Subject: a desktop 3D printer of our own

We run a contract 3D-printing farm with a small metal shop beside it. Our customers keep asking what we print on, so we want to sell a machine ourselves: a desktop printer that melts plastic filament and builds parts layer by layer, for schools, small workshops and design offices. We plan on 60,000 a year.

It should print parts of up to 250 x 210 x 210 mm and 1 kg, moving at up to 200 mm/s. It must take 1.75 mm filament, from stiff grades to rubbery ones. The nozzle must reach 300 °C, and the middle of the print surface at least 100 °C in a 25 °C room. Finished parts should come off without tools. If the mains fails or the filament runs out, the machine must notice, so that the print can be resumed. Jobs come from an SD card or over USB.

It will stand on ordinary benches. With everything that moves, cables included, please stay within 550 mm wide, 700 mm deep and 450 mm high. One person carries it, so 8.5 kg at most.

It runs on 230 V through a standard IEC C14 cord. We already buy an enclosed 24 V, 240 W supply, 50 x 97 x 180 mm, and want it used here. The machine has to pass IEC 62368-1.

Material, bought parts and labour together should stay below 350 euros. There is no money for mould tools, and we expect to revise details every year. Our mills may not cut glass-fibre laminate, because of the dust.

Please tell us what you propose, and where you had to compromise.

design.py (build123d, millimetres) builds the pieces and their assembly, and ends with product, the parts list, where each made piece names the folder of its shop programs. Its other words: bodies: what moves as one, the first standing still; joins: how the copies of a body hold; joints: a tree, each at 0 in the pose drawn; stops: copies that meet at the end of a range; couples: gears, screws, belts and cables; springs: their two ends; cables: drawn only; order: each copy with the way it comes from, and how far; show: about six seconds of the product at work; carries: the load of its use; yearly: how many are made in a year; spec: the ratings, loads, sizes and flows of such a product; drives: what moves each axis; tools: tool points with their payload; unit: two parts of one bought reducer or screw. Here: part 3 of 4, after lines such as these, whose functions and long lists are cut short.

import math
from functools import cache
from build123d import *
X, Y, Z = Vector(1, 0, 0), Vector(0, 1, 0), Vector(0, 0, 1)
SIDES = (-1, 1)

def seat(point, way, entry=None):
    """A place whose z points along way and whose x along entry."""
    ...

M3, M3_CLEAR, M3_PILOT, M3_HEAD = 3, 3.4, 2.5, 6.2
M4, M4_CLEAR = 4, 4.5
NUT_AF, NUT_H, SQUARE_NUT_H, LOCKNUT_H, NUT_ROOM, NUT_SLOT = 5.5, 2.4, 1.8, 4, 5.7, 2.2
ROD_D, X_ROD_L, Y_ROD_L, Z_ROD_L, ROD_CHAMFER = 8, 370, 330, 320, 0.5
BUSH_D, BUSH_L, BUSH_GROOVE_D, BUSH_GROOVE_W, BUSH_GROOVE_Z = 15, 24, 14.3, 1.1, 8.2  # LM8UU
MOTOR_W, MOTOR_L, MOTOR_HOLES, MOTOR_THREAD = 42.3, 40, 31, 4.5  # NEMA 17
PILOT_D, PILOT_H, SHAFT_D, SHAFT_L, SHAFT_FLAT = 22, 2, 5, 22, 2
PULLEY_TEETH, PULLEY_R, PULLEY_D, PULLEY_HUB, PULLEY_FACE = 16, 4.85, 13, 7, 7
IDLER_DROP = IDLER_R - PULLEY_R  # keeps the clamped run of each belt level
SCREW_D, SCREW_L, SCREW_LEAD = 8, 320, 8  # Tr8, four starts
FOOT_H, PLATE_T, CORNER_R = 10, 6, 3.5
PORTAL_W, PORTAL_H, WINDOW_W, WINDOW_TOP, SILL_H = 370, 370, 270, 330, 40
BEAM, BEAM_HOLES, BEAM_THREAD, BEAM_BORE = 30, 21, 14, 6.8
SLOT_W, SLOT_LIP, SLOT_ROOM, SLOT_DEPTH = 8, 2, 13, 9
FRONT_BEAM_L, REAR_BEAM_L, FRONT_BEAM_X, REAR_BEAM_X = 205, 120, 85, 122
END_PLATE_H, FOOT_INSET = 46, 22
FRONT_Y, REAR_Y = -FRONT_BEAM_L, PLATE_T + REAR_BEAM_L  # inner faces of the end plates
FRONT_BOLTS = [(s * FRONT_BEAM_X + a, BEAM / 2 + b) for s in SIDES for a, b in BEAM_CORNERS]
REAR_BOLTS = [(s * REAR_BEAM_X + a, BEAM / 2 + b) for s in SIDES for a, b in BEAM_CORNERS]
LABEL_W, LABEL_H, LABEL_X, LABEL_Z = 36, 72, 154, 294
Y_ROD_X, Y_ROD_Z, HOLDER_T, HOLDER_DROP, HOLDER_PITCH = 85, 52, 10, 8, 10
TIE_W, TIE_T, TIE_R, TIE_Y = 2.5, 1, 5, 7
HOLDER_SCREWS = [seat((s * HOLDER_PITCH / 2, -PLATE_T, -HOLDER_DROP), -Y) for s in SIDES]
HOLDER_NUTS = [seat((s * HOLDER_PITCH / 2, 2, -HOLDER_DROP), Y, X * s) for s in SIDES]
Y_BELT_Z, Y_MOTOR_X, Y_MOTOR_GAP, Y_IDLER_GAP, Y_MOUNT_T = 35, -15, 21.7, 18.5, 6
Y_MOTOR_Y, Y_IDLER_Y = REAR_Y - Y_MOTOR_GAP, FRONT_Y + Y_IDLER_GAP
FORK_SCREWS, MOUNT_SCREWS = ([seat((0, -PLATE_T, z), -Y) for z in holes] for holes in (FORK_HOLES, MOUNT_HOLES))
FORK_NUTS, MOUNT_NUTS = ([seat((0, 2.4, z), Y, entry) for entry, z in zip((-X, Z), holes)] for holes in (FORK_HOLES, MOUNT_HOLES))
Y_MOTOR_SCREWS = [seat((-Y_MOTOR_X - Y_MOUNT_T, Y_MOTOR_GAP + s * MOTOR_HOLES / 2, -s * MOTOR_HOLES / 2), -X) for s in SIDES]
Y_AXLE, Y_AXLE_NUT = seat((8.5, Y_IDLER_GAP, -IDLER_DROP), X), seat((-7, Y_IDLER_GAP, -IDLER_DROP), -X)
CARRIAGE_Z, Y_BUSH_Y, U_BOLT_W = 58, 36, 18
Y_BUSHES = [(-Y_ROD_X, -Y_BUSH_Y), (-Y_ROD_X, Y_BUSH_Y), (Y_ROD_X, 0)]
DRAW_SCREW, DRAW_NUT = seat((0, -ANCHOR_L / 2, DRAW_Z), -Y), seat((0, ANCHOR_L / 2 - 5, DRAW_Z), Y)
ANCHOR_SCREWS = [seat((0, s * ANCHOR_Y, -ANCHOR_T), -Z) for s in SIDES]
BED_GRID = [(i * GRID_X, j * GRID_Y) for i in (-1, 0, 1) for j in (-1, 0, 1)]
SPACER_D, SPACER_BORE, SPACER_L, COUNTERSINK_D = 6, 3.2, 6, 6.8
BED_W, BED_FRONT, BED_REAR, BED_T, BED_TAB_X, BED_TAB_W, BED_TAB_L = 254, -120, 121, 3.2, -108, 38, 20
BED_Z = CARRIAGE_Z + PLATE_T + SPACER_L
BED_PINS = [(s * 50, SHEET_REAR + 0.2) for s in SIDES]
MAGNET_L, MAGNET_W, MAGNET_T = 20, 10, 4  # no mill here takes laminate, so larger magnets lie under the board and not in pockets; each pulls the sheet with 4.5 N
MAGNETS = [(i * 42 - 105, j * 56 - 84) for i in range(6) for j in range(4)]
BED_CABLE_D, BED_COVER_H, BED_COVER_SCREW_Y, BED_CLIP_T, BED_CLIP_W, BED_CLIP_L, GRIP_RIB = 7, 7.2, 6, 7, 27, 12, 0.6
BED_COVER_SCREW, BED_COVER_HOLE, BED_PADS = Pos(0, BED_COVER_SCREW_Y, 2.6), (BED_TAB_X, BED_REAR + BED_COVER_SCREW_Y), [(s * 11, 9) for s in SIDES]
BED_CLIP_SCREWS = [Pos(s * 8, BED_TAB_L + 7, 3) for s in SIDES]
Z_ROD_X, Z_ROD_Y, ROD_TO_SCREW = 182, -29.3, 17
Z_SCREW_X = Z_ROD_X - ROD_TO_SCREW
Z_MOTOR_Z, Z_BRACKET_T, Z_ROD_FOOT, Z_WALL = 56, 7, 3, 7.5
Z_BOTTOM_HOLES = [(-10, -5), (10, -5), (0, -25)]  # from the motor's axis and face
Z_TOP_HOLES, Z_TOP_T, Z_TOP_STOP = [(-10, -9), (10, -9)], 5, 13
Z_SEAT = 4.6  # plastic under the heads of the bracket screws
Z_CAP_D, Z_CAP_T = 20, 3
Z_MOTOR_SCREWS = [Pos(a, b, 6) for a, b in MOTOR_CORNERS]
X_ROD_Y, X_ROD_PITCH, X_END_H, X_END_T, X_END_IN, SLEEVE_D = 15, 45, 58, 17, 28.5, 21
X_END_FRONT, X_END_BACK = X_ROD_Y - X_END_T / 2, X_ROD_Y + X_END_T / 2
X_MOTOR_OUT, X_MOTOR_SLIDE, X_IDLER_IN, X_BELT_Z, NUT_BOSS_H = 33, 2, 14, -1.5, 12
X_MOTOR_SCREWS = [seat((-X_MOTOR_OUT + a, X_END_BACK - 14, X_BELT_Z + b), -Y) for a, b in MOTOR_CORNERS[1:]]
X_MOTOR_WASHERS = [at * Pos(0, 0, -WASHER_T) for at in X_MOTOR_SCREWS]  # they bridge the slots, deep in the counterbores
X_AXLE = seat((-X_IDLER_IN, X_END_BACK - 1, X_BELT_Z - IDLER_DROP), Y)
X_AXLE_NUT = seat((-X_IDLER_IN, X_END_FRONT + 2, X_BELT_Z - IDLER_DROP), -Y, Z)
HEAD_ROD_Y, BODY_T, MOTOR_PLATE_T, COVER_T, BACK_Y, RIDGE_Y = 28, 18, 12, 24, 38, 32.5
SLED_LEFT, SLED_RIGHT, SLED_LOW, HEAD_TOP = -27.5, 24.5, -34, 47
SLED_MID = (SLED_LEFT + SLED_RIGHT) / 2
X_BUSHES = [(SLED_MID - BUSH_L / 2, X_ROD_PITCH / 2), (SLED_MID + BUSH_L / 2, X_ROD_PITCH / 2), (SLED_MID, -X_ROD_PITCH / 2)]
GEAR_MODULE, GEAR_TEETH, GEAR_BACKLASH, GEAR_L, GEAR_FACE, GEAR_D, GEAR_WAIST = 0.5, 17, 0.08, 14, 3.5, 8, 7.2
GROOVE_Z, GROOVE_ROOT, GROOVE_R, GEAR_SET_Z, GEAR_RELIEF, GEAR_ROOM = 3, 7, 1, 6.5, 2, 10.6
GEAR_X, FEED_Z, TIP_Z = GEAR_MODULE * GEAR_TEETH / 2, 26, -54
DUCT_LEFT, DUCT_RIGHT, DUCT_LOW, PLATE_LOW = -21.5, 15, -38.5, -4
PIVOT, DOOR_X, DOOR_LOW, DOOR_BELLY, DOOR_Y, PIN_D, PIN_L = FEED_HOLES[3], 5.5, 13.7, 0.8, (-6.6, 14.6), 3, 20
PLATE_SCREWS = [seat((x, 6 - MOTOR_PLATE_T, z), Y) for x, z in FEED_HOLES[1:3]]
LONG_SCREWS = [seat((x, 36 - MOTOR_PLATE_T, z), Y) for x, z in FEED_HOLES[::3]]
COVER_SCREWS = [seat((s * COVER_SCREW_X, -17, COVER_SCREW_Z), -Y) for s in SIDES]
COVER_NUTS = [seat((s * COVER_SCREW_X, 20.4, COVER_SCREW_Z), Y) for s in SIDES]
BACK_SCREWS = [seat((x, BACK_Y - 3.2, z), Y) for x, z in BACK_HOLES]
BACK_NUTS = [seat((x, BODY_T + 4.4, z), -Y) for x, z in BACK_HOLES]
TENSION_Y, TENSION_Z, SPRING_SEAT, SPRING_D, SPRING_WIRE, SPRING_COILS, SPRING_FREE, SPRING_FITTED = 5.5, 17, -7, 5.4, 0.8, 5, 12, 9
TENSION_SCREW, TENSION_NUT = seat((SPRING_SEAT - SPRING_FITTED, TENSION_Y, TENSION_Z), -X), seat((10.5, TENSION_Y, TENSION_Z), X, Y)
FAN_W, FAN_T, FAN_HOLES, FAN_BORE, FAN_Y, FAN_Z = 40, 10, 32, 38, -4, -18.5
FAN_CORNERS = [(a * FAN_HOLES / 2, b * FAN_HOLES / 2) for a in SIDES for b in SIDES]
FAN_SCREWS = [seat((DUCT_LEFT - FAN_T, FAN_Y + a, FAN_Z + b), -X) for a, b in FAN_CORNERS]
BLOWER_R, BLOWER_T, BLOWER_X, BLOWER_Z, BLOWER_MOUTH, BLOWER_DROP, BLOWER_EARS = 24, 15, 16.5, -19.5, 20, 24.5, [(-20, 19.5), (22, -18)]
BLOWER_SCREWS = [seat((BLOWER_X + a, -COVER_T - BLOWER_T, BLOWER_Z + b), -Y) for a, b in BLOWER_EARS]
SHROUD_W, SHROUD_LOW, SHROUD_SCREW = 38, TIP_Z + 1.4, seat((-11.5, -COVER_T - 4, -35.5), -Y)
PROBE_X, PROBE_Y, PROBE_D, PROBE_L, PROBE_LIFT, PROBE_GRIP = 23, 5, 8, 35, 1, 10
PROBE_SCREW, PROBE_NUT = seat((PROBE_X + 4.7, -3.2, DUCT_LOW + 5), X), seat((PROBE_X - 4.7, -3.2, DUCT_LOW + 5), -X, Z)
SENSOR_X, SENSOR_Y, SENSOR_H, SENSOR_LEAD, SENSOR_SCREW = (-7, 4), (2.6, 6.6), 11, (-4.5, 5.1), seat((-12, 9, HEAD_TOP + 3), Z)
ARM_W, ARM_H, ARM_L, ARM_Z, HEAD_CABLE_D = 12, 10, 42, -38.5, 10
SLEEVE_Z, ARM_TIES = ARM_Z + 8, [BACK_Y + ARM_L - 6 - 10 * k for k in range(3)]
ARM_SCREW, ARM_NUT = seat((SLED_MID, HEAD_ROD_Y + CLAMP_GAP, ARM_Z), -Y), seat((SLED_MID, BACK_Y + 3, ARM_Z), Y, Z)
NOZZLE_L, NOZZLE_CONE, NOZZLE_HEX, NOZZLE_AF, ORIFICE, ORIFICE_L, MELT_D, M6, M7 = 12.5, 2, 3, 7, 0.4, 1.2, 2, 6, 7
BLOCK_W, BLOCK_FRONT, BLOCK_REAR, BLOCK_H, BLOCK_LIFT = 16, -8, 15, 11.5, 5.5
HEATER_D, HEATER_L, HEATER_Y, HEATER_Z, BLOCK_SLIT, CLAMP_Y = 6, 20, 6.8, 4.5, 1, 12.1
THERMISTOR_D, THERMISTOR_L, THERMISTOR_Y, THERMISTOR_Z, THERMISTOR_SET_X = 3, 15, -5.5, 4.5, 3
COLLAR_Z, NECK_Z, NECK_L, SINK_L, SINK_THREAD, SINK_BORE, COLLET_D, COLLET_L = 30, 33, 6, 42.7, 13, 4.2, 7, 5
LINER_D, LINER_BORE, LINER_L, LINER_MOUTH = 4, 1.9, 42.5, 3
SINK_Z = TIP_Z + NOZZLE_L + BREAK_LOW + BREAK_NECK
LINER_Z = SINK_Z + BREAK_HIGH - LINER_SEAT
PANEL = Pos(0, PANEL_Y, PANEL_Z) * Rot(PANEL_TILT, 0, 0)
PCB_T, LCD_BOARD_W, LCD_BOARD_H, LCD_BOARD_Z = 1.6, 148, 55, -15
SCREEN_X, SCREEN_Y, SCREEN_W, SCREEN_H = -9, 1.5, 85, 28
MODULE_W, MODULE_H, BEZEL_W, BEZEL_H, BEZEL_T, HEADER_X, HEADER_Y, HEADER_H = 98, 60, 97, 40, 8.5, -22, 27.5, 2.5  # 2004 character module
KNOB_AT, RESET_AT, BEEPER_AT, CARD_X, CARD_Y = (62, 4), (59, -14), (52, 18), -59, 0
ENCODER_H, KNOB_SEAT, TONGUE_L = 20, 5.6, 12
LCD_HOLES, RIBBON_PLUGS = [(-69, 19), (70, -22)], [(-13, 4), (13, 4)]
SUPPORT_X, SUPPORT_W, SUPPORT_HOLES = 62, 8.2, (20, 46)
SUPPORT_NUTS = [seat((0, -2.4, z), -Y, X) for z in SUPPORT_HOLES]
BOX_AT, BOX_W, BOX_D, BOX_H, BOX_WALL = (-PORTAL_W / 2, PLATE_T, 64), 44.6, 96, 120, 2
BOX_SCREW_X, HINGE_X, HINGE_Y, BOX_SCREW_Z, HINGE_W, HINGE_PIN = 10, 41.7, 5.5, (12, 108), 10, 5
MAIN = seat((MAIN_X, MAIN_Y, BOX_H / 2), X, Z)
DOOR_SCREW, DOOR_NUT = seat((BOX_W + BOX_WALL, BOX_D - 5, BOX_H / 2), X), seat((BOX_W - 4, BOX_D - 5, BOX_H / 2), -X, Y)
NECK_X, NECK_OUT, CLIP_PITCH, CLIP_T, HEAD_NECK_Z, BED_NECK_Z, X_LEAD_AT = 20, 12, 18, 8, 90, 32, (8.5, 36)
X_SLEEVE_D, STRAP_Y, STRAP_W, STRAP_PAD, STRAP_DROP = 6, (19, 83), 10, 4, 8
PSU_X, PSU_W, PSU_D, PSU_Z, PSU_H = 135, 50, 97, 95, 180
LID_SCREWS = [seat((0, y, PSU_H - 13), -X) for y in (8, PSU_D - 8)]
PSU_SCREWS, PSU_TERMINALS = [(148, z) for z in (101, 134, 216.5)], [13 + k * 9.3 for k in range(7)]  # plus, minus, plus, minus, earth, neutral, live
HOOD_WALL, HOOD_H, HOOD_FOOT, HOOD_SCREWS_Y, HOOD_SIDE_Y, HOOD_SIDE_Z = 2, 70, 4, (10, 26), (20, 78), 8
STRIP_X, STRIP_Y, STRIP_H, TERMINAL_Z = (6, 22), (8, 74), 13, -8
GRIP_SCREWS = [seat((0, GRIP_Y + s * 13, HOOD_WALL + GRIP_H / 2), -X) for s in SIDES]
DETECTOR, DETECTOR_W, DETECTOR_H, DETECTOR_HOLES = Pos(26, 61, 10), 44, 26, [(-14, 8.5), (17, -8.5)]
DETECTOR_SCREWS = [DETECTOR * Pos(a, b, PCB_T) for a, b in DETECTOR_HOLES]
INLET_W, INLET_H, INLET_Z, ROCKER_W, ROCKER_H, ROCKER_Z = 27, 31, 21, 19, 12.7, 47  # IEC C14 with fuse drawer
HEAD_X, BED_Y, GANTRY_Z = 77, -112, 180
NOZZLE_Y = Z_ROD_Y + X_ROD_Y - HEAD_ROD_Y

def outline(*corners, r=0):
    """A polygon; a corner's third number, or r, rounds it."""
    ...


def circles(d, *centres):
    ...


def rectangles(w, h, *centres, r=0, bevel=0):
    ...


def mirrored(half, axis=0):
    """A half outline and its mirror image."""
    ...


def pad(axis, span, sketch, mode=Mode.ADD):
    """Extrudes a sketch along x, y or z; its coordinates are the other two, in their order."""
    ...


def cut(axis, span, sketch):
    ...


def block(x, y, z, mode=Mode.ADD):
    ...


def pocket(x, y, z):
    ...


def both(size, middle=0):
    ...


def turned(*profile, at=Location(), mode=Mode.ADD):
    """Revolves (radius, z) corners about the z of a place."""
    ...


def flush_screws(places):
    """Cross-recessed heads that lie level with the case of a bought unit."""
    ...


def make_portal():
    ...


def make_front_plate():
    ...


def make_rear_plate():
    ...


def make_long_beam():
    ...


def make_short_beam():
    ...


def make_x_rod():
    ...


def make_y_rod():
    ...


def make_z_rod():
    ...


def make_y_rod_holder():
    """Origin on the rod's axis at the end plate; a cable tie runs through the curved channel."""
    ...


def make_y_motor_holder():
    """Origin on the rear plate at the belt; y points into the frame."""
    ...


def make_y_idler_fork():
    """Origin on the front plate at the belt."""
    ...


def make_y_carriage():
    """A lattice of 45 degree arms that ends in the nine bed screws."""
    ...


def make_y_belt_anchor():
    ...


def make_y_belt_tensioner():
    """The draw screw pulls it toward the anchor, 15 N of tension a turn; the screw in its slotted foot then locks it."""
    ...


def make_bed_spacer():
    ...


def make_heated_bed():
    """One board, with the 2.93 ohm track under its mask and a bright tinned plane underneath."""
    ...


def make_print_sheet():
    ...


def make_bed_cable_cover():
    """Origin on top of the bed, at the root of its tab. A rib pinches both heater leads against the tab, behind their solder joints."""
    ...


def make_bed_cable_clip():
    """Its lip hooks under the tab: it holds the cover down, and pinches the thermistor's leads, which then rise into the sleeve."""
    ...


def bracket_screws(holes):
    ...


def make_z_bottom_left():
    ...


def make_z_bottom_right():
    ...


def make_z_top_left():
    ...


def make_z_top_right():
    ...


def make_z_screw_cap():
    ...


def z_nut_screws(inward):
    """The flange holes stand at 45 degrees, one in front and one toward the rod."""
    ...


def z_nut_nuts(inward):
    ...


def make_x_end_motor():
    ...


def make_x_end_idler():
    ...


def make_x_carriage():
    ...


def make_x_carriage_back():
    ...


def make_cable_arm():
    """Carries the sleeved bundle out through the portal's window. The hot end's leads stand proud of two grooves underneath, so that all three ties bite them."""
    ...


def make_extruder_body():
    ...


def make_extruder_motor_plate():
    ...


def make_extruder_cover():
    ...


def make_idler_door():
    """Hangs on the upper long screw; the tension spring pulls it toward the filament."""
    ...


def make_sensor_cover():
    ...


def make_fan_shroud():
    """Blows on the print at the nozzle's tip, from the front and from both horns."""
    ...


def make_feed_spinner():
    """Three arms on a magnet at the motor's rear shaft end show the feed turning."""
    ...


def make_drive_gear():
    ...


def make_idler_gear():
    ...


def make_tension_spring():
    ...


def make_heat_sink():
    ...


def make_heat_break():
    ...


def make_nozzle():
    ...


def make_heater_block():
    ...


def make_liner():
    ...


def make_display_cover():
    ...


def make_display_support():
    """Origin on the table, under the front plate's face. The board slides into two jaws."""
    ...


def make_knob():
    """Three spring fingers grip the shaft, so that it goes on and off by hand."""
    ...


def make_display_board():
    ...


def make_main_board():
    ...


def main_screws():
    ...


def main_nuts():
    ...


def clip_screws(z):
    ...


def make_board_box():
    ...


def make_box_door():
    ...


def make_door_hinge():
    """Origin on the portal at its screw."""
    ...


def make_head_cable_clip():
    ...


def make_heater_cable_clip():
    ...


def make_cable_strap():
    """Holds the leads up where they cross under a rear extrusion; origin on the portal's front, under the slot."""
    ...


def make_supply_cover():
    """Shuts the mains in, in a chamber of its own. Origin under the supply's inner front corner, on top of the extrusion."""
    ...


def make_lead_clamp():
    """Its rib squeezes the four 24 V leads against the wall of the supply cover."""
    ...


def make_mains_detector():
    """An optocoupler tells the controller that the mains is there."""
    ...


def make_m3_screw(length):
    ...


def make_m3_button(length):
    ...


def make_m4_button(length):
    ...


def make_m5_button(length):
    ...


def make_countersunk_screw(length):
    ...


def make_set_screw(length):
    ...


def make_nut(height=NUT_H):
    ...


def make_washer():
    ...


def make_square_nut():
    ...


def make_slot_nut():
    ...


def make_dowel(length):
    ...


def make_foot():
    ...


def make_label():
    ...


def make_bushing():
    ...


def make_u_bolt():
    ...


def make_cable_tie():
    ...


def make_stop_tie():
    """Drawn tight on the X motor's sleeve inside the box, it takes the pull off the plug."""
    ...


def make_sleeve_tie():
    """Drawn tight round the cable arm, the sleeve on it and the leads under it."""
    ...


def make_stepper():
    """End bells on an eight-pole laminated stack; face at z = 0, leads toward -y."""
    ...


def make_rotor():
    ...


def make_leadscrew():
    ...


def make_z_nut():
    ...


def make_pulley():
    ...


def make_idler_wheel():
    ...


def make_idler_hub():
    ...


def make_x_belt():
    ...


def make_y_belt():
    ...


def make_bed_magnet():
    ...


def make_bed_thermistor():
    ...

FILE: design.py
def sleeve(d, bore, length):
    with BuildPart() as part:
        pad("z", (0, length), circles(d))
        if bore:
            cut("z", (0, length), circles(bore))
    return part.part


@cache
def make_needle_cage():
    return sleeve(SHAFT_D, PIN_D + 0.04, GEAR_L / 2)


@cache
def make_heater():
    return sleeve(HEATER_D, 0, HEATER_L)


@cache
def make_thermistor():
    return sleeve(THERMISTOR_D, 0, THERMISTOR_L)


@cache
def make_probe():
    return sleeve(PROBE_D, 0, PROBE_L)


@cache
def make_spinner_magnet():
    return sleeve(5, 0, 2)


@cache
def make_collet():
    with BuildPart() as part:
        turned((LINER_D / 2, 0.3 - COLLET_L), (COLLET_D / 2 + 0.04, 0.3 - COLLET_L), (COLLET_D / 2 + 0.04, 0), (COLLET_D / 2 + 1, 0), (COLLET_D / 2 + 1, 1), (LINER_D / 2, 1))
    return part.part


@cache
def make_filament_sensor():
    with BuildPart() as part:
        block((SENSOR_X[0] + 0.15, SENSOR_X[1] - 0.15), (SENSOR_Y[1] - 1.7, SENSOR_Y[1] - 0.1), (0, SENSOR_H - 0.1))
        block((-2.5, 2.5), (SENSOR_Y[0] + 0.1, SENSOR_Y[1] - 1.7), both(5, SENSOR_H / 2))
    return part.part


@cache
def make_fan_frame():
    with BuildPart() as part:
        pad("z", (0, FAN_T), rectangles(FAN_W, FAN_W, r=3) - circles(FAN_BORE))
        pad("z", (0, 1.5), circles(20) + rectangles(FAN_W - 1, 2) + rectangles(2, FAN_W - 1))
        pad("z", (1.5, 7), circles(14))
        cut("z", (0, FAN_T), circles(M3_CLEAR, *FAN_CORNERS))
    return part.part


@cache
def make_fan_rotor():
    with BuildPart() as part:
        pad("z", (2, FAN_T - 0.6), circles(20))
        with Locations(*[Rot(0, 0, 40 * k) * Pos(13.6, 0, 5.7) * Rot(42, 0, 0) for k in range(9)]):
            Box(9, 8.5, 0.8)
        cut("z", (2, 7.05), circles(14.1))
    return part.part


@cache
def make_blower_case():
    """A scroll that draws at the front and blows downward."""
    r = BLOWER_R
    with BuildPart() as part:
        pad("z", (0, BLOWER_T), circles(2 * r) + rectangles(BLOWER_MOUTH, BLOWER_DROP, (BLOWER_MOUTH / 2 - r, -BLOWER_DROP / 2)))
        for a, b in BLOWER_EARS:
            pad("z", (0, BLOWER_T), circles(7, (a, b)) + circles(6, (0.87 * a, 0.87 * b)))
        cut("z", (1, BLOWER_T - 1), circles(2 * r - 2) + rectangles(BLOWER_MOUTH - 2, BLOWER_DROP, (BLOWER_MOUTH / 2 - r, -BLOWER_DROP / 2)))
        cut("z", (1, BLOWER_T), circles(32))
        pad("z", (1, 9), circles(16))
        cut("z", (0, BLOWER_T), circles(M3_CLEAR, *BLOWER_EARS))
    return part.part


@cache
def make_blower_rotor():
    with BuildPart() as part:
        pad("z", (1.6, 2.6), circles(40))
        pad("z", (2.6, BLOWER_T - 2), circles(22))
        with BuildSketch(Plane.XY.offset(2.6)):
            with PolarLocations(17, 24):
                Rectangle(5, 0.7, rotation=25)
        extrude(amount=BLOWER_T - 4.4)
        cut("z", (1.6, 9.05), circles(16.1))
    return part.part


@cache
def make_display_module():
    """20 x 4 characters; origin on the board that carries it, with its pin header and spacers."""
    with BuildPart() as part:
        block(both(MODULE_W), both(MODULE_H), (HEADER_H, HEADER_H + PCB_T))
        block(both(BEZEL_W), both(BEZEL_H), (HEADER_H + PCB_T, HEADER_H + PCB_T + BEZEL_T))
        block(both(40.6, HEADER_X), both(2.5, HEADER_Y), (0, HEADER_H))
        pad("z", (0, HEADER_H), circles(5, *[(a * 44, -22) for a in SIDES]))
    return part.part


@cache
def make_encoder_body():
    with BuildPart() as part:
        block(both(12), both(12), (0, 5.5))
        pad("z", (5.5, 10.5), circles(7))
        cut("z", (3, 10.5), circles(4.05))
        cut("z", (2, 3), circles(8))
    return part.part


@cache
def make_encoder_shaft():
    with BuildPart() as part:
        turned((0, 2.05), (3.9, 2.05), (3.9, 2.95), (2, 2.95), (2, 10.6), (3, 10.6), (3, ENCODER_H - 0.5), (2.5, ENCODER_H), (0, ENCODER_H))
    return part.part


@cache
def make_card_socket():
    with BuildPart() as part:
        block(both(28), both(28), (0, 3))
        pocket((-14, 9), both(24), (0.47, 2.53))
    return part.part


@cache
def make_sd_card():
    with BuildPart() as part:
        pad("z", (0.45, 2.55), outline((-23, -12), (5, -12), (9, -8), (9, 12), (-23, 12)))
    return part.part


@cache
def make_supply():
    """Origin at the case's lower inner corner on the portal; the terminal strip hangs below."""
    with BuildPart() as part:
        block((0, PSU_W), (0, PSU_D), (0, PSU_H))
        chamfer(part.edges().filter_by(Axis.Y).group_by(Axis.Z)[-1], 1.5)
        block(STRIP_X, STRIP_Y, (-STRIP_H, 0))
        cut("x", (sum(STRIP_X) / 2, STRIP_X[1]), rectangles(7.5, 10, *[(y, TERMINAL_Z) for y in PSU_TERMINALS]))
        cut("x", (0, 1), rectangles(16, 3, *[(22 + i * 26, 95 + j * 8) for i in range(3) for j in range(9)]))
        flush_screws(LID_SCREWS)
        cut("y", (0, 6), circles(M4, *[(x - PSU_X, z - PSU_Z) for x, z in PSU_SCREWS]))
        cut("x", (PSU_W - 5, PSU_W), circles(M3, *[(y, HOOD_SIDE_Z) for y in HOOD_SIDE_Y]))
    return part.part


@cache
def make_inlet():
    with BuildPart() as part:
        pad("z", (0, 2.5), rectangles(INLET_W + 4, INLET_H + 4, r=2))
        block(both(INLET_W), both(INLET_H), (-18, 0))
        for s in SIDES:  # snap barbs
            pad("y", both(8), outline((s * INLET_W / 2, -HOOD_WALL), (s * (INLET_W / 2 + 0.6), -HOOD_WALL), (s * INLET_W / 2, -8)))
        cut("z", (-13, 2.5), outline(*mirrored([(12, -4), (12, 8), (7, 13)])))
        cut("z", (1.5, 2.5), rectangles(24, 8, (0, -10.5)) - rectangles(23, 7, (0, -10.5)))
        pad("z", (-13, -1), rectangles(2, 4, (-7, 2.5), (7, 2.5), (0, 6.5)))
        pad("z", (-25, -18), rectangles(0.8, 4.8, (-7, 2.5), (7, 2.5), (0, 6.5)))
    return part.part


@cache
def make_rocker():
    with BuildPart() as part:
        block(both(21), both(15), (0, 2))
        block(both(ROCKER_W), both(ROCKER_H), (-11, 0))
        pad("y", both(10), outline((-8.3, 2), (8.3, 2), (8.3, 5), (-8.3, 3)))
        pad("z", (-17, -11), rectangles(0.8, 4.8, (-3.5, 0), (3.5, 0)))
        for s in SIDES:  # snap barbs
            pad("y", both(6), outline((s * ROCKER_W / 2, -HOOD_WALL), (s * (ROCKER_W / 2 + 0.6), -HOOD_WALL), (s * ROCKER_W / 2, -7)))
    return part.part


# ---------------------------------------------------------------- every copy, in the order of assembly

PLACES, BODIES, JOINS = {}, {"frame": []}, []
BED, GANTRY, HEAD, BOX = Pos(0, BED_Y, 0), Pos(0, Z_ROD_Y, GANTRY_Z), Pos(HEAD_X, NOZZLE_Y, GANTRY_Z), Pos(*BOX_AT)


def copies(piece, body, *places):
    """Notes where copies of a piece stand and what they move with; gives their names."""
    known = PLACES.setdefault(piece, [])
    names = [f"{piece}-{len(known) + k + 1}" for k in range(len(places))]
    known.extend(places)
    BODIES.setdefault(body, []).extend(names)
    return names


def put(names, way=None, travel=0):
    return {"put": names, "from": [round(v, 4) for v in way], "travel": travel} if way else {"put": names}


def group(name, steps, *path):
    return [{"group": name, "steps": steps}, {"put": ["@" + name], "path": [list(move) for move in path]}]


def fasten(piece, body, frame, places, travel=None):
    """Screws and hexagon nuts come along their own axis."""
    places = [frame * at for at in places]
    return put(copies(piece, body, *places), places[0].z_axis.direction, travel or 55)


def slide_nuts(body, frame, places, travel=14):
    return [put(copies("Square nut M3", body, frame * at), (frame * at).x_axis.direction, travel) for at in places]


def join(names, to, how):
    JOINS.extend([name, to, how] for name in names)
    return names


def stepper(axis, body, at):
    return copies("Stepper", body, at) + copies("Stepper rotor", axis + " rotor", at)


def pulley(axis, at):
    """One set screw bears on the shaft's flat, the other on its round."""
    body, z = axis + " rotor", PULLEY_HUB / 2
    screws = [seat((SHAFT_FLAT + 4, 0, z), X), seat((0, SHAFT_D / 2 + 4, z), Y)]
    return copies("Pulley", body, at), [fasten("Set screw M3x4", body, at, [screw], 6) for screw in screws]


def idler(axis, body, at):
    return copies("Idler hub", body, at) + copies("Idler wheel", axis + " idler", at)


def frame_steps():
    middle = FOOT_H + BEAM / 2
    bolts = lambda holes, y, way: fasten("Screw M5x16", "frame", Pos(0, 0, FOOT_H), [seat((x, y, z), way) for x, z in holes], 20)
    steps = [put(copies("Portal", "frame", Pos(0, 0, FOOT_H))),
             put(join(copies("Warning label", "frame", seat((LABEL_X, 0, LABEL_Z), -Y)), "Portal-1", "glue"), -Y, 5),
             put(copies("Long extrusion", "frame", *[seat((s * FRONT_BEAM_X, 0, middle), -Y) for s in SIDES]), -Y, 10), bolts(FRONT_BOLTS, PLATE_T, Y),
             put(copies("Short extrusion", "frame", *[seat((s * REAR_BEAM_X, PLATE_T, middle), Y) for s in SIDES]), Y, 10), bolts(REAR_BOLTS, 0, -Y),
             put(copies("Slot nut M3", "frame", *[Pos(REAR_BEAM_X, PLATE_T + y, FOOT_H + BEAM - SLOT_LIP) for y in HOOD_SCREWS_Y]), Y, REAR_BEAM_L)]
    straps = [Pos(s * REAR_BEAM_X, 0, FOOT_H) for s in SIDES]
    steps += [put(copies("Slot nut M3", "frame", *[at * seat((0, y, SLOT_LIP), -Z) for at in straps]), Y, REAR_BEAM_L) for y in STRAP_Y]
    steps += [put(copies("Cable strap", "frame", *straps), -Z, 10), *[fasten("Screw M3x10", "frame", at, [seat((0, y, -STRAP_PAD), -Z) for y in STRAP_Y], 14) for at in straps]]
    for beam_name, x, y, way in (("Long extrusion", FRONT_BEAM_X, FRONT_Y + FOOT_INSET, -Y), ("Short extrusion", REAR_BEAM_X, REAR_Y - FOOT_INSET, Y)):
        steps += [put(join(copies("Foot", "frame", Pos(s * x, y, FOOT_H)), f"{beam_name}-{k}", "press"), way, 40) for k, s in enumerate(SIDES, 1)]
    return steps + [put(copies("Front plate", "frame", Pos(0, FRONT_Y - PLATE_T, FOOT_H)), -Y, 10), bolts(FRONT_BOLTS, FRONT_Y - PLATE_T, -Y),
                    put(copies("Rear plate", "frame", Pos(0, REAR_Y, FOOT_H)), Y, 10), bolts(REAR_BOLTS, REAR_Y + PLATE_T, Y)]


def y_axis_steps():
    fork, mount, motor = Pos(0, FRONT_Y, Y_BELT_Z), Pos(0, REAR_Y, Y_BELT_Z) * Rot(0, 0, 180), seat((Y_MOTOR_X, Y_MOTOR_Y, Y_BELT_Z), X, -Z)
    steps = group("y idler", [put(copies("Y idler fork", "frame", fork)), *slide_nuts("frame", fork, FORK_NUTS, 16),
                              put(idler("y", "frame", seat((0, Y_IDLER_Y, Y_BELT_Z - IDLER_DROP), X)), Y, 25),
                              fasten("Locknut M3", "frame", fork, [Y_AXLE_NUT], 8), fasten("Screw M3x20", "frame", fork, [Y_AXLE], 25)], Z * 50)
    steps += [fasten("Screw M3x12", "frame", fork, FORK_SCREWS, 15)]
    wheel, set_screws = pulley("y", motor * Pos(0, 0, -Y_MOTOR_X - PULLEY_HUB - PULLEY_FACE / 2))
    steps += group("y drive", [put(stepper("y", "frame", motor)), put(wheel, X, 25), *set_screws, put(copies("Y motor holder", "frame", mount), X, 30),
                               *slide_nuts("frame", mount, MOUNT_NUTS), fasten("Screw M3x10", "frame", mount, Y_MOTOR_SCREWS, 30)], Z * 60)
    steps += [fasten("Screw M3x12", "frame", mount, MOUNT_SCREWS, 15)]
    carriage, bushes = BED * Pos(0, 0, CARRIAGE_Z), [BED * Pos(x, y, Y_ROD_Z) for x, y in Y_BUSHES]
    rails = [put(copies("Y carriage", "bed", carriage)), put(copies("Bushing", "bed", *[at * Rot(90, 0, 0) for at in bushes]), -Z, 15),
             put(copies("U-bolt", "bed", *bushes), -Z, 35),
             fasten("Locknut M3", "bed", carriage, [Pos(x + s * U_BOLT_W / 2, y, PLATE_T) for x, y in Y_BUSHES for s in SIDES], 8),
             put(copies("Y belt anchor", "bed", carriage), -Z, 10), put(copies("Y belt tensioner", "bed", carriage), -Z, 10), fasten("Screw M3x10", "bed", carriage, ANCHOR_SCREWS, 30),
             fasten("Locknut M3", "bed", carriage, [DRAW_NUT], 8), fasten("Screw M3x30", "bed", carriage, [DRAW_SCREW], 35),
             put(copies("Y rod", "frame", *[seat((s * Y_ROD_X, (FRONT_Y + REAR_Y) / 2, Y_ROD_Z), Y) for s in SIDES]), Y, Y_ROD_L)]
    for y, turn in ((FRONT_Y, 0), (REAR_Y, 180)):
        for s in SIDES:
            at = Pos(s * Y_ROD_X, y, Y_ROD_Z) * Rot(0, 0, turn)
            steps += group(f"rod holder {len(steps)}", [put(copies("Y rod holder", "frame", at)), *slide_nuts("frame", at, HOLDER_NUTS)], Z * 25)
            steps += [fasten("Screw M3x12", "frame", at, HOLDER_SCREWS, 15)]
    steps += group("y rails", rails, Z * 45, -Y * 380)
    for k, at in enumerate(PLACES["Y rod holder"]):
        tie = copies("Cable tie", "frame", at * Pos(0, TIE_Y, ROD_D / 2 - TIE_R))
        steps += [{"put": join(join(tie, f"Y rod holder-{k + 1}", "tie"), f"Y rod-{k % 2 + 1}", "tie"), "in_place": "tied"}]
    return steps + [{"put": copies("Y belt", "frame", Pos(0, Y_MOTOR_Y, Y_BELT_Z) * Rot(0, 0, -90)), "in_place": "wound"}]

def gantry_steps():
    left, right = (GANTRY * Pos(s * Z_ROD_X, 0, 0) for s in SIDES)
    steps = []
    for s, at, name in ((-1, left, "X end motor"), (1, right, "X end idler")):
        end = [put(copies(name, "gantry", at)), *slide_nuts("gantry", at, z_nut_nuts(-s)[:1], 20)]
        end += [put(join(copies("Bushing", "gantry", at * Pos(0, 0, t * (X_END_H - BUSH_L) / 2)), name + "-1", "snap"), Z * t, 28) for t in SIDES]
        if s < 0:
            motor = seat((at * Pos(-X_MOTOR_OUT, X_END_BACK, X_BELT_Z)).position, -Y, X)
            wheel, set_screws = pulley("x", motor * Pos(0, 0, X_END_T / 2 + PULLEY_HUB + PULLEY_FACE / 2) * Rot(180, 0, 0))
            end += group("x drive", [put(stepper("x", "gantry", motor)), put(wheel, -Y, 25), *set_screws], Y * 30)
            end += [fasten("Washer M3", "gantry", at, X_MOTOR_WASHERS, 8), fasten("Screw M3x18", "gantry", at, X_MOTOR_SCREWS, 25)]
            steps += end + [put(join(copies("X rod", "gantry", *[GANTRY * seat((0, X_ROD_Y, t * X_ROD_PITCH / 2), X) for t in SIDES]), name + "-1", "press"), X, 40)]
            steps += [put(copies("Bushing", "head", HEAD * seat((x, HEAD_ROD_Y, z), X)), X, 150) for x, z in X_BUSHES]
        else:
            end += [put(idler("x", "gantry", at * seat((-X_IDLER_IN, X_ROD_Y, X_BELT_Z - IDLER_DROP), Y)), X, 40),
                    fasten("Locknut M3", "gantry", at, [X_AXLE_NUT], 20), fasten("Screw M3x18", "gantry", at, [X_AXLE], 25)]
            steps += group("idler end", end, X * 40)
            join(["X rod-1", "X rod-2"], name + "-1", "press")
    return steps


def z_axis_steps():
    steps, hands = [], list(zip(SIDES, ("left", "right")))
    for s, hand in hands:
        at = Pos(s * Z_SCREW_X, Z_ROD_Y, Z_MOTOR_Z)
        motor = at * Rot(0, 0, 180)
        steps += [put(copies(f"Z bottom {hand}", "frame", at), -Y, 10), fasten("Screw M3x10", "frame", at, bracket_screws(Z_BOTTOM_HOLES), 60),
                  put(copies("Z stepper", "frame", motor) + (screw := copies("Leadscrew", f"z {hand} screw", motor)), -Z, SCREW_L + 40),
                  fasten("Screw M3x10", "frame", at, Z_MOTOR_SCREWS, 15),
                  put(join(copies("Z screw cap", f"z {hand} screw", at * Pos(0, 0, Z_BRACKET_T - Z_CAP_T + 0.5)), screw[0], "press"), Z, SCREW_L + 10)]  # wound tight down the thread
    steps += group("gantry", gantry_steps(), Z * 240)
    for s, hand in hands:
        end, top = GANTRY * Pos(s * Z_ROD_X, 0, 0), Pos(s * Z_SCREW_X, Z_ROD_Y, FOOT_H + PORTAL_H)
        # Each nut is wound down its leadscrew, not pushed
        steps += [put(copies("Z nut", "gantry", GANTRY * Pos(s * Z_SCREW_X, 0, X_END_H / 2) * Rot(0, 0, s * 45)), Z, 190),
                  *slide_nuts("gantry", end, z_nut_nuts(-s)[1:]), fasten("Screw M3x18", "gantry", end, z_nut_screws(-s), 25),
                  put(copies("Z rod", "frame", Pos(s * Z_ROD_X, Z_ROD_Y, Z_MOTOR_Z + Z_ROD_FOOT + Z_ROD_L / 2)), Z, Z_ROD_L + 10),
                  put(copies(f"Z top {hand}", "frame", top), Z, 25), fasten("Screw M3x10", "frame", top, bracket_screws(Z_TOP_HOLES), 60)]
    return steps


FEED_MOTOR = HEAD * seat((-GEAR_X, -MOTOR_PLATE_T, FEED_Z), Y, Z)
FAN = HEAD * seat((DUCT_LEFT, FAN_Y, FAN_Z), -X)
BLOWER = HEAD * seat((BLOWER_X, -COVER_T, BLOWER_Z), -Y)
HEATER_BLOCK = HEAD * Pos(0, 0, TIP_Z + BLOCK_LIFT)


def hot_end_steps():
    up = lambda z: HEAD * Pos(0, 0, z)
    return [put(copies("Heater block", "head", HEATER_BLOCK)), put(copies("Nozzle", "head", up(TIP_Z)), -Z, 10), put(copies("Heat break", "head", up(TIP_Z + NOZZLE_L)), Z, 8),
            put(join(copies("Heater", "head", HEATER_BLOCK * seat((HEATER_L / 2, HEATER_Y, HEATER_Z), -X)), "Heater block-1", "clamp"), -X, 22),
            fasten("Button screw M3x10", "head", HEATER_BLOCK, [seat((0, CLAMP_Y, 0), -Z)], 14),
            put(copies("Thermistor", "head", HEATER_BLOCK * seat((THERMISTOR_L - BLOCK_W / 2, THERMISTOR_Y, THERMISTOR_Z), -X)), -X, 20),
            fasten("Set screw M3x3", "head", HEATER_BLOCK, [seat((THERMISTOR_SET_X, THERMISTOR_Y, THERMISTOR_Z - THERMISTOR_D / 2 - 3), -Z)], 6),
            put(copies("Heat sink", "head", up(SINK_Z)), Z, 20), put(join(copies("Collet", "head", up(SINK_Z + SINK_L)), "Heat sink-1", "press"), Z, 8),  # its barbs bite the bore
            put(copies("Liner", "head", up(LINER_Z)), Z, 40)]


def head_steps():
    gear, idler_gear = FEED_MOTOR * Pos(0, 0, MOTOR_PLATE_T - GROOVE_Z), HEAD * seat((GEAR_X, -GROOVE_Z, FEED_Z), Y, Z)
    motor = [put(stepper("feed", "head", FEED_MOTOR)), put(copies("Drive gear", "feed rotor", gear), Y, 18),
             fasten("Set screw M3x2", "feed rotor", gear, [seat((SHAFT_FLAT + 2, 0, GEAR_SET_Z), X)], 4),
             put(copies("Extruder motor plate", "head", HEAD), Y, 28), fasten("Screw M3x10", "head", HEAD, PLATE_SCREWS, 20)]
    door = [put(copies("Idler door", "door", HEAD)), *slide_nuts("door", HEAD, [TENSION_NUT]),
            *group("idler gear", [put(copies("Idler gear", "feed idler", idler_gear * Rot(0, 0, 180 / GEAR_TEETH))),
                                  *[put(copies("Needle cage", "feed idler", idler_gear * Pos(0, 0, k * GEAR_L / 2)), Y * s, 10) for k, s in enumerate(SIDES)]], -X * 15),
            put(join(copies("Idler pin", "door", HEAD * seat((GEAR_X, DOOR_Y[1] - PIN_L, FEED_Z), Y)), "Idler door-1", "press"), Y, 24)]
    sled = [put(copies("X carriage", "head", HEAD)), fasten("Nut M3", "head", HEAD, BACK_NUTS, 8), fasten("Nut M3", "head", HEAD, COVER_NUTS, 16)]
    steps = [put(copies("Extruder body", "head", HEAD)), put(copies("Filament sensor", "head", HEAD * Pos(0, 0, HEAD_TOP - SENSOR_H)), Z, 15),
             put(join(copies("Probe", "head", HEAD * Pos(PROBE_X, PROBE_Y, TIP_Z + PROBE_LIFT)), "Extruder body-1", "clamp"), -Z, 25),
             fasten("Nut M3", "head", HEAD, [PROBE_NUT], 5), fasten("Screw M3x12", "head", HEAD, [PROBE_SCREW], 15),
             *group("hot end", hot_end_steps(), -Y * 35), *group("feed motor", motor, -Y * 30), *group("door", door, X * 25), *group("sled", sled, Y * 10),
             fasten("Screw M3x40", "head", HEAD, LONG_SCREWS, 52), put(copies("Extruder cover", "head", HEAD), -Y, 60), fasten("Screw M3x40", "head", HEAD, COVER_SCREWS, 55),
             put(copies("Tension spring", "head", HEAD * seat((SPRING_SEAT, TENSION_Y, TENSION_Z), -X)), -X, 22), fasten("Screw M3x30", "tension screw", HEAD, [TENSION_SCREW], 45),
             put(copies("Sensor cover", "head", HEAD), Z, 8), fasten("Forming screw M3x10", "head", HEAD, [SENSOR_SCREW], 14),
             put(copies("Fan frame", "head", FAN) + copies("Fan rotor", "fan rotor", FAN), -X, 10), fasten("Forming screw M3x16", "head", HEAD, FAN_SCREWS, 20),
             put(copies("Fan shroud", "head", HEAD), -Y, 40), fasten("Forming screw M3x10", "head", HEAD, [SHROUD_SCREW], 14),
             put(copies("Blower case", "head", BLOWER) + copies("Blower rotor", "blower rotor", BLOWER), -Y, 35), fasten("Forming screw M3x22", "head", HEAD, BLOWER_SCREWS, 40)]
    spinner = FEED_MOTOR * seat((0, 0, -MOTOR_L), -Z) * Rot(0, 0, 90)
    steps += group("spinner", [put(copies("Feed spinner", "feed rotor", spinner * Pos(0, 0, 0.3))),
                               put(join(join(copies("Spinner magnet", "feed rotor", spinner), "Feed spinner-1", "glue"), "Stepper rotor-3", "magnet"), Y, 5)], -Y * 10)
    back = [put(copies("X carriage back", "head", HEAD)), *group("arm", [put(copies("Cable arm", "head", HEAD)), *slide_nuts("head", HEAD, [ARM_NUT], 10)], Y * 5),
            fasten("Screw M3x16", "head", HEAD, [ARM_SCREW], 20)]
    belt_at = GANTRY * Pos(-Z_ROD_X - X_MOTOR_OUT, X_ROD_Y, X_BELT_Z)
    return [*group("head", steps, -Y * 40), {"put": copies("X belt", "gantry", belt_at), "in_place": "wound"}, *group("back", back, Y * 40), fasten("Screw M3x16", "head", HEAD, BACK_SCREWS, 22),
            {"put": join(copies("Sleeve tie", "head", *[HEAD * Pos(SLED_MID, y, ARM_Z) for y in ARM_TIES]), "Cable arm-1", "tie"), "in_place": "tied"}]


LCD_BOARD = PANEL * Pos(0, 0, LCD_BOARD_Z)
KNOB = LCD_BOARD * Pos(*KNOB_AT, PCB_T)


def display_steps():
    out, card = PANEL.z_axis.direction, LCD_BOARD * Pos(CARD_X, CARD_Y, 0) * Rot(180, 0, 0)
    soldered = lambda piece, at: join(copies(piece, "frame", at), "Display board-1", "solder")
    steps = [put(copies("Display board", "frame", LCD_BOARD)), put(soldered("Display module", LCD_BOARD * Pos(SCREEN_X, 0, PCB_T)), out, 5),
             put(soldered("Encoder", KNOB) + copies("Encoder shaft", "knob", KNOB), out, 5), put(soldered("Card socket", card), -out, 5)]
    for s in SIDES:
        at = Pos(s * SUPPORT_X, FRONT_Y - PLATE_T, 0)
        steps += group(f"support {s + 1}", [put(copies("Display support", "frame", at)), *slide_nuts("frame", at, SUPPORT_NUTS, 9)], X * s * 25)
    steps += [put(copies("Display cover", "frame", PANEL), out, 30), fasten("Forming screw M3x10", "frame", LCD_BOARD, [seat((a, b, 0), -Z) for a, b in LCD_HOLES], 14),
              put(join(copies("Knob", "knob", KNOB * Pos(0, 0, ENCODER_H - KNOB_SEAT)), "Encoder shaft-1", "press"), out, 10), put(join(copies("SD card", "frame", card), "Card socket-1", "press"), -X, 30)]  # the socket's contacts hold the card
    return [*group("display", steps, -Y * 20), fasten("Screw M3x12", "frame", Pos(), [seat((s * SUPPORT_X, FRONT_Y, z), Y) for s in SIDES for z in SUPPORT_HOLES], 15)]


BED_TAB = BED * Pos(BED_TAB_X, BED_REAR, BED_Z + BED_T)


def bed_steps():
    bed = BED * Pos(0, 0, BED_Z)
    glued = lambda piece, places: join(copies(piece, "bed", *[bed * at for at in places]), "Heated bed-1", "glue")
    steps = [put(copies("Heated bed", "bed", bed)), put(glued("Bed magnet", [Pos(x, y, -MAGNET_T) for x, y in MAGNETS]), -Z, 5), put(glued("Bed thermistor", [Pos(0, 56, 0)]), -Z, 5),
             put(join(copies("Sheet pin", "bed", *[bed * Pos(x, y, BED_T - 4) for x, y in BED_PINS]), "Heated bed-1", "press"), Z, 8),
             put(copies("Bed cable cover", "bed", BED_TAB), Z, 5), fasten("Screw M3x10", "bed", BED_TAB, [BED_COVER_SCREW], 18),
             fasten("Locknut M3", "bed", BED_TAB, [seat((0, BED_COVER_SCREW_Y, -BED_T), -Z)], 8),
             put(copies("Bed cable clip", "bed", BED_TAB), -Z, 8), fasten("Forming screw M3x10", "bed", BED_TAB, BED_CLIP_SCREWS, 14)]
    return [put(copies("Bed spacer", "bed", *[bed * Pos(x, y, -SPACER_L) for x, y in BED_GRID]), Z, 10), *group("bed", steps, Z * 15, -Y * 120),
            fasten("Countersunk screw M3x14", "bed", bed, [Pos(x, y, BED_T - 0.05) for x, y in BED_GRID], 18)]


PSU, HOOD = Pos(PSU_X, PLATE_T, PSU_Z), Pos(PSU_X, PLATE_T, FOOT_H + BEAM)


def electrics_steps():
    panel = lambda z: HOOD * seat((PSU_W / 2, PSU_D + HOOD_WALL + 0.2, z), Y, -X)
    supply = [put(copies("Supply cover", "frame", HOOD)), {"put": copies("Lead clamp", "frame", HOOD), "path": [[6, 0, 0], [0, 0, HOOD_H]]}, fasten("Forming screw M3x16", "frame", HOOD, GRIP_SCREWS, 20),
              put(copies("Mains detector", "frame", HOOD * DETECTOR), Z, HOOD_H), fasten("Forming screw M3x10", "frame", HOOD, DETECTOR_SCREWS, HOOD_H),
              put(join(copies("Mains inlet", "frame", panel(INLET_Z)), "Supply cover-1", "snap"), Y, 30),
              put(join(copies("Mains switch", "frame", panel(ROCKER_Z)), "Supply cover-1", "snap"), Y, 22), put(copies("Power supply", "frame", PSU), Z, 35),
              fasten("Button screw M3x6", "frame", PSU, [seat((PSU_W + HOOD_WALL, y, HOOD_SIDE_Z), X) for y in HOOD_SIDE_Y], 10)]
    steps = [*group("supply", supply, Z * 3, X * 90), fasten("Button screw M4x10", "frame", Pos(), [seat((x, 0, z), -Y) for x, z in PSU_SCREWS], 14),
             fasten("Screw M3x10", "frame", HOOD, [Pos(REAR_BEAM_X - PSU_X, y, HOOD_FOOT) for y in HOOD_SCREWS_Y], 14)]
    steps += group("box", [put(copies("Board box", "frame", BOX)), fasten("Nut M3", "frame", BOX, main_nuts(), 6)], Y * 120)
    steps += [fasten("Screw M3x10", "frame", BOX, [seat((BOX_SCREW_X, 4, z), Y) for z in BOX_SCREW_Z], BOX_D + 10), *slide_nuts("frame", BOX, [DOOR_NUT], 10),
              put(copies("Main board", "frame", BOX * MAIN), X, 45), fasten("Button screw M3x8", "frame", BOX, main_screws(), 45)]
    for name, z in (("Head cable clip", HEAD_NECK_Z), ("Heater cable clip", BED_NECK_Z)):
        steps += [put(copies(name, "frame", BOX * Pos(NECK_X, BOX_D + NECK_OUT / 2, z)), X, 30), fasten("Forming screw M3x10", "frame", BOX, clip_screws(z), 30)]
    hinges = [BOX * Pos(HINGE_X, 0, z) * Rot(0, turn, 0) for z, turn in zip(BOX_SCREW_Z, (0, 180))]
    steps += [{"put": copies("Stop tie", "frame", BOX * Pos(BOX_WALL + TIE_W / 2, *X_LEAD_AT) * Rot(0, 0, 90)), "in_place": "tied"}]
    door = [put(copies("Box door", "box door", BOX)), *[put(copies("Door hinge", "frame", at), Z * s, 8) for s, at in zip(SIDES, hinges)]]
    return steps + [*group("box door", door, X * 20), *[fasten("Screw M3x10", "frame", at, [seat((0, Z_SEAT, 0), Y)], BOX_D + 10) for at in hinges], fasten("Screw M3x10", "door screw", BOX, [DOOR_SCREW], 14)]


ORDER = frame_steps() + y_axis_steps() + z_axis_steps() + head_steps() + display_steps() + electrics_steps() + bed_steps()
ORDER += [put(join(copies("Print sheet", "bed", BED * Pos(0, 0, BED_Z + BED_T)), "Heated bed-1", "rests"), Z, 10)]  # the magnets hold it down, through the laminate

if __name__ == "__main__":
    assembly = Compound(children=[
        *[at * make_portal() for at in PLACES["Portal"]],  # Portal
        *[at * make_label() for at in PLACES["Warning label"]],  # Warning label
        *[at * make_long_beam() for at in PLACES["Long extrusion"]],  # Long extrusion
        *[at * make_short_beam() for at in PLACES["Short extrusion"]],  # Short extrusion
        *[at * make_cable_strap() for at in PLACES["Cable strap"]],  # Cable strap
        *[at * make_foot() for at in PLACES["Foot"]],  # Foot
        *[at * make_front_plate() for at in PLACES["Front plate"]],  # Front plate
        *[at * make_rear_plate() for at in PLACES["Rear plate"]],  # Rear plate
        *[at * make_y_idler_fork() for at in PLACES["Y idler fork"]],  # Y idler fork
        *[at * make_idler_hub() for at in PLACES["Idler hub"]],  # Idler hub
        *[at * make_idler_wheel() for at in PLACES["Idler wheel"]],  # Idler wheel
        *[at * make_pulley() for at in PLACES["Pulley"]],  # Pulley
        *[at * make_stepper() for at in PLACES["Stepper"]],  # Stepper
        *[at * make_rotor() for at in PLACES["Stepper rotor"]],  # Stepper rotor
        *[at * make_y_motor_holder() for at in PLACES["Y motor holder"]],  # Y motor holder
        *[at * make_y_carriage() for at in PLACES["Y carriage"]],  # Y carriage
        *[at * make_bushing() for at in PLACES["Bushing"]],  # Bushing
        *[at * make_u_bolt() for at in PLACES["U-bolt"]],  # U-bolt
        *[at * make_y_belt_anchor() for at in PLACES["Y belt anchor"]],  # Y belt anchor
        *[at * make_y_belt_tensioner() for at in PLACES["Y belt tensioner"]],  # Y belt tensioner
        *[at * make_y_rod() for at in PLACES["Y rod"]],  # Y rod
        *[at * make_y_rod_holder() for at in PLACES["Y rod holder"]],  # Y rod holder
        *[at * make_cable_tie() for at in PLACES["Cable tie"]],  # Cable tie
        *[at * make_y_belt() for at in PLACES["Y belt"]],  # Y belt
        *[at * make_z_bottom_left() for at in PLACES["Z bottom left"]],  # Z bottom left
        *[at * make_stepper() for at in PLACES["Z stepper"]],  # Z stepper
        *[at * make_leadscrew() for at in PLACES["Leadscrew"]],  # Leadscrew
        *[at * make_z_screw_cap() for at in PLACES["Z screw cap"]],  # Z screw cap
        *[at * make_z_bottom_right() for at in PLACES["Z bottom right"]],  # Z bottom right
        *[at * make_x_end_motor() for at in PLACES["X end motor"]],  # X end motor
        *[at * make_x_rod() for at in PLACES["X rod"]],  # X rod
        *[at * make_x_end_idler() for at in PLACES["X end idler"]],  # X end idler
        *[at * make_z_nut() for at in PLACES["Z nut"]],  # Z nut
        *[at * make_z_rod() for at in PLACES["Z rod"]],  # Z rod
        *[at * make_z_top_left() for at in PLACES["Z top left"]],  # Z top left
        *[at * make_z_top_right() for at in PLACES["Z top right"]],  # Z top right
        *[at * make_drive_gear() for at in PLACES["Drive gear"]],  # Drive gear
        *[at * make_extruder_motor_plate() for at in PLACES["Extruder motor plate"]],  # Extruder motor plate
        *[at * make_idler_door() for at in PLACES["Idler door"]],  # Idler door
        *[at * make_idler_gear() for at in PLACES["Idler gear"]],  # Idler gear
        *[at * make_needle_cage() for at in PLACES["Needle cage"]],  # Needle cage
        *[at * make_dowel(PIN_L) for at in PLACES["Idler pin"]],  # Idler pin
        *[at * make_x_carriage() for at in PLACES["X carriage"]],  # X carriage
        *[at * make_extruder_body() for at in PLACES["Extruder body"]],  # Extruder body
        *[at * make_filament_sensor() for at in PLACES["Filament sensor"]],  # Filament sensor
        *[at * make_probe() for at in PLACES["Probe"]],  # Probe
        *[at * make_heater_block() for at in PLACES["Heater block"]],  # Heater block
        *[at * make_nozzle() for at in PLACES["Nozzle"]],  # Nozzle
        *[at * make_heat_break() for at in PLACES["Heat break"]],  # Heat break
        *[at * make_heater() for at in PLACES["Heater"]],  # Heater
        *[at * make_thermistor() for at in PLACES["Thermistor"]],  # Thermistor
        *[at * make_heat_sink() for at in PLACES["Heat sink"]],  # Heat sink
        *[at * make_collet() for at in PLACES["Collet"]],  # Collet
        *[at * make_liner() for at in PLACES["Liner"]],  # Liner
        *[at * make_extruder_cover() for at in PLACES["Extruder cover"]],  # Extruder cover
        *[at * make_tension_spring() for at in PLACES["Tension spring"]],  # Tension spring
        *[at * make_sensor_cover() for at in PLACES["Sensor cover"]],  # Sensor cover
        *[at * make_fan_frame() for at in PLACES["Fan frame"]],  # Fan frame
        *[at * make_fan_rotor() for at in PLACES["Fan rotor"]],  # Fan rotor
        *[at * make_fan_shroud() for at in PLACES["Fan shroud"]],  # Fan shroud
        *[at * make_blower_case() for at in PLACES["Blower case"]],  # Blower case
        *[at * make_blower_rotor() for at in PLACES["Blower rotor"]],  # Blower rotor
        *[at * make_feed_spinner() for at in PLACES["Feed spinner"]],  # Feed spinner
        *[at * make_spinner_magnet() for at in PLACES["Spinner magnet"]],  # Spinner magnet
        *[at * make_x_carriage_back() for at in PLACES["X carriage back"]],  # X carriage back
        *[at * make_cable_arm() for at in PLACES["Cable arm"]],  # Cable arm
        *[at * make_x_belt() for at in PLACES["X belt"]],  # X belt
        *[at * make_sleeve_tie() for at in PLACES["Sleeve tie"]],  # Sleeve tie
        *[at * make_display_board() for at in PLACES["Display board"]],  # Display board
        *[at * make_display_module() for at in PLACES["Display module"]],  # Display module
        *[at * make_encoder_body() for at in PLACES["Encoder"]],  # Encoder
        *[at * make_encoder_shaft() for at in PLACES["Encoder shaft"]],  # Encoder shaft
        *[at * make_card_socket() for at in PLACES["Card socket"]],  # Card socket
        *[at * make_display_support() for at in PLACES["Display support"]],  # Display support
        *[at * make_display_cover() for at in PLACES["Display cover"]],  # Display cover
        *[at * make_knob() for at in PLACES["Knob"]],  # Knob
        *[at * make_sd_card() for at in PLACES["SD card"]],  # SD card
        *[at * make_supply_cover() for at in PLACES["Supply cover"]],  # Supply cover
        *[at * make_lead_clamp() for at in PLACES["Lead clamp"]],  # Lead clamp
        *[at * make_mains_detector() for at in PLACES["Mains detector"]],  # Mains detector
        *[at * make_inlet() for at in PLACES["Mains inlet"]],  # Mains inlet
        *[at * make_rocker() for at in PLACES["Mains switch"]],  # Mains switch
        *[at * make_supply() for at in PLACES["Power supply"]],  # Power supply
        *[at * make_board_box() for at in PLACES["Board box"]],  # Board box
        *[at * make_main_board() for at in PLACES["Main board"]],  # Main board
        *[at * make_head_cable_clip() for at in PLACES["Head cable clip"]],  # Head cable clip
        *[at * make_heater_cable_clip() for at in PLACES["Heater cable clip"]],  # Heater cable clip
        *[at * make_stop_tie() for at in PLACES["Stop tie"]],  # Stop tie
        *[at * make_box_door() for at in PLACES["Box door"]],  # Box door
        *[at * make_door_hinge() for at in PLACES["Door hinge"]],  # Door hinge
        *[at * make_heated_bed() for at in PLACES["Heated bed"]],  # Heated bed
        *[at * make_bed_magnet() for at in PLACES["Bed magnet"]],  # Bed magnet
        *[at * make_bed_thermistor() for at in PLACES["Bed thermistor"]],  # Bed thermistor
        *[at * make_dowel(6) for at in PLACES["Sheet pin"]],  # Sheet pin
        *[at * make_bed_cable_cover() for at in PLACES["Bed cable cover"]],  # Bed cable cover
        *[at * make_bed_cable_clip() for at in PLACES["Bed cable clip"]],  # Bed cable clip
        *[at * make_bed_spacer() for at in PLACES["Bed spacer"]],  # Bed spacer
        *[at * make_print_sheet() for at in PLACES["Print sheet"]],  # Print sheet
        *[at * make_m3_button(10) for at in PLACES["Button screw M3x10"]],  # Button screw M3x10
        *[at * make_m3_button(6) for at in PLACES["Button screw M3x6"]],  # Button screw M3x6
        *[at * make_m3_button(8) for at in PLACES["Button screw M3x8"]],  # Button screw M3x8
        *[at * make_m4_button(10) for at in PLACES["Button screw M4x10"]],  # Button screw M4x10
        *[at * make_countersunk_screw(14) for at in PLACES["Countersunk screw M3x14"]],  # Countersunk screw M3x14
        *[at * make_m3_screw(10) for at in PLACES["Forming screw M3x10"]],  # Forming screw M3x10
        *[at * make_m3_screw(16) for at in PLACES["Forming screw M3x16"]],  # Forming screw M3x16
        *[at * make_m3_screw(22) for at in PLACES["Forming screw M3x22"]],  # Forming screw M3x22
        *[at * make_nut(LOCKNUT_H) for at in PLACES["Locknut M3"]],  # Locknut M3
        *[at * make_nut() for at in PLACES["Nut M3"]],  # Nut M3
        *[at * make_m3_screw(10) for at in PLACES["Screw M3x10"]],  # Screw M3x10
        *[at * make_m3_screw(12) for at in PLACES["Screw M3x12"]],  # Screw M3x12
        *[at * make_m3_screw(16) for at in PLACES["Screw M3x16"]],  # Screw M3x16
        *[at * make_m3_screw(18) for at in PLACES["Screw M3x18"]],  # Screw M3x18
        *[at * make_m3_screw(20) for at in PLACES["Screw M3x20"]],  # Screw M3x20
        *[at * make_m3_screw(30) for at in PLACES["Screw M3x30"]],  # Screw M3x30
        *[at * make_m3_screw(40) for at in PLACES["Screw M3x40"]],  # Screw M3x40
        *[at * make_m5_button(16) for at in PLACES["Screw M5x16"]],  # Screw M5x16
        *[at * make_set_screw(2) for at in PLACES["Set screw M3x2"]],  # Set screw M3x2
        *[at * make_set_screw(3) for at in PLACES["Set screw M3x3"]],  # Set screw M3x3
        *[at * make_set_screw(4) for at in PLACES["Set screw M3x4"]],  # Set screw M3x4
        *[at * make_slot_nut() for at in PLACES["Slot nut M3"]],  # Slot nut M3
        *[at * make_square_nut() for at in PLACES["Square nut M3"]],  # Square nut M3
        *[at * make_washer() for at in PLACES["Washer M3"]],  # Washer M3
    ])


# ---------------------------------------------------------------- product

ORANGE, BLACK = "#f7841e plastic", "#1d1e20 plastic"
MOTOR, Z_MOTOR = "NEMA 17 stepper motor 1.8 deg 0.4 N m 1 A", "NEMA 17 stepper motor 1 A with Tr8x8 lead screw and acetal nut"
IDLER, ENCODER = "GT2 smooth idler on ball bearing 623", "rotary encoder EC11 with push switch and knurled shaft"
FAN_UNIT, BLOWER_UNIT = "axial fan 40x40x10, brushless motor 5 V 0.25 W", "radial fan 50x50x15, brushless motor 5 V 1.5 W"


def made(material, finish, *names, **more):
    return {name: {"folder": name.lower().replace(" ", "_"), "material": material, "finish": finish, **more} for name in names}


def thread(male, d, pitch, start, end):
    return {"male": male, "d": d, "pitch": pitch, "from": list(start), "to": list(end)}


def bought(name, finish, material, grams, *threads, **more):
    return {"bought": name, "finish": finish, "material": material, "grams": grams, **({"threads": list(threads)} if threads else {}), **more}


def point(frame, x=0, y=0, z=0):
    return [round(v, 2) for v in (frame * Pos(x, y, z)).position]


def hinge(name, on, moves, frame, **more):
    return {"name": name, "type": "hinge", "on": on, "moves": moves, "at": point(frame), "axis": [round(v, 4) for v in frame.z_axis.direction], **more}


def screw(name, on, frame, turn):
    return {**hinge(name, on, name, frame), "type": "screw", "pitch": 0.5, "range": [0, turn], "comes_out": True}


def slide(name, on, moves, frame, axis, travel):
    return {"name": name, "type": "slide", "on": on, "moves": moves, "at": point(frame), "axis": list(axis), "range": [round(v, 1) for v in travel]}


def via(frame, *corners):
    return [(frame * Pos(*corner)).position for corner in corners]
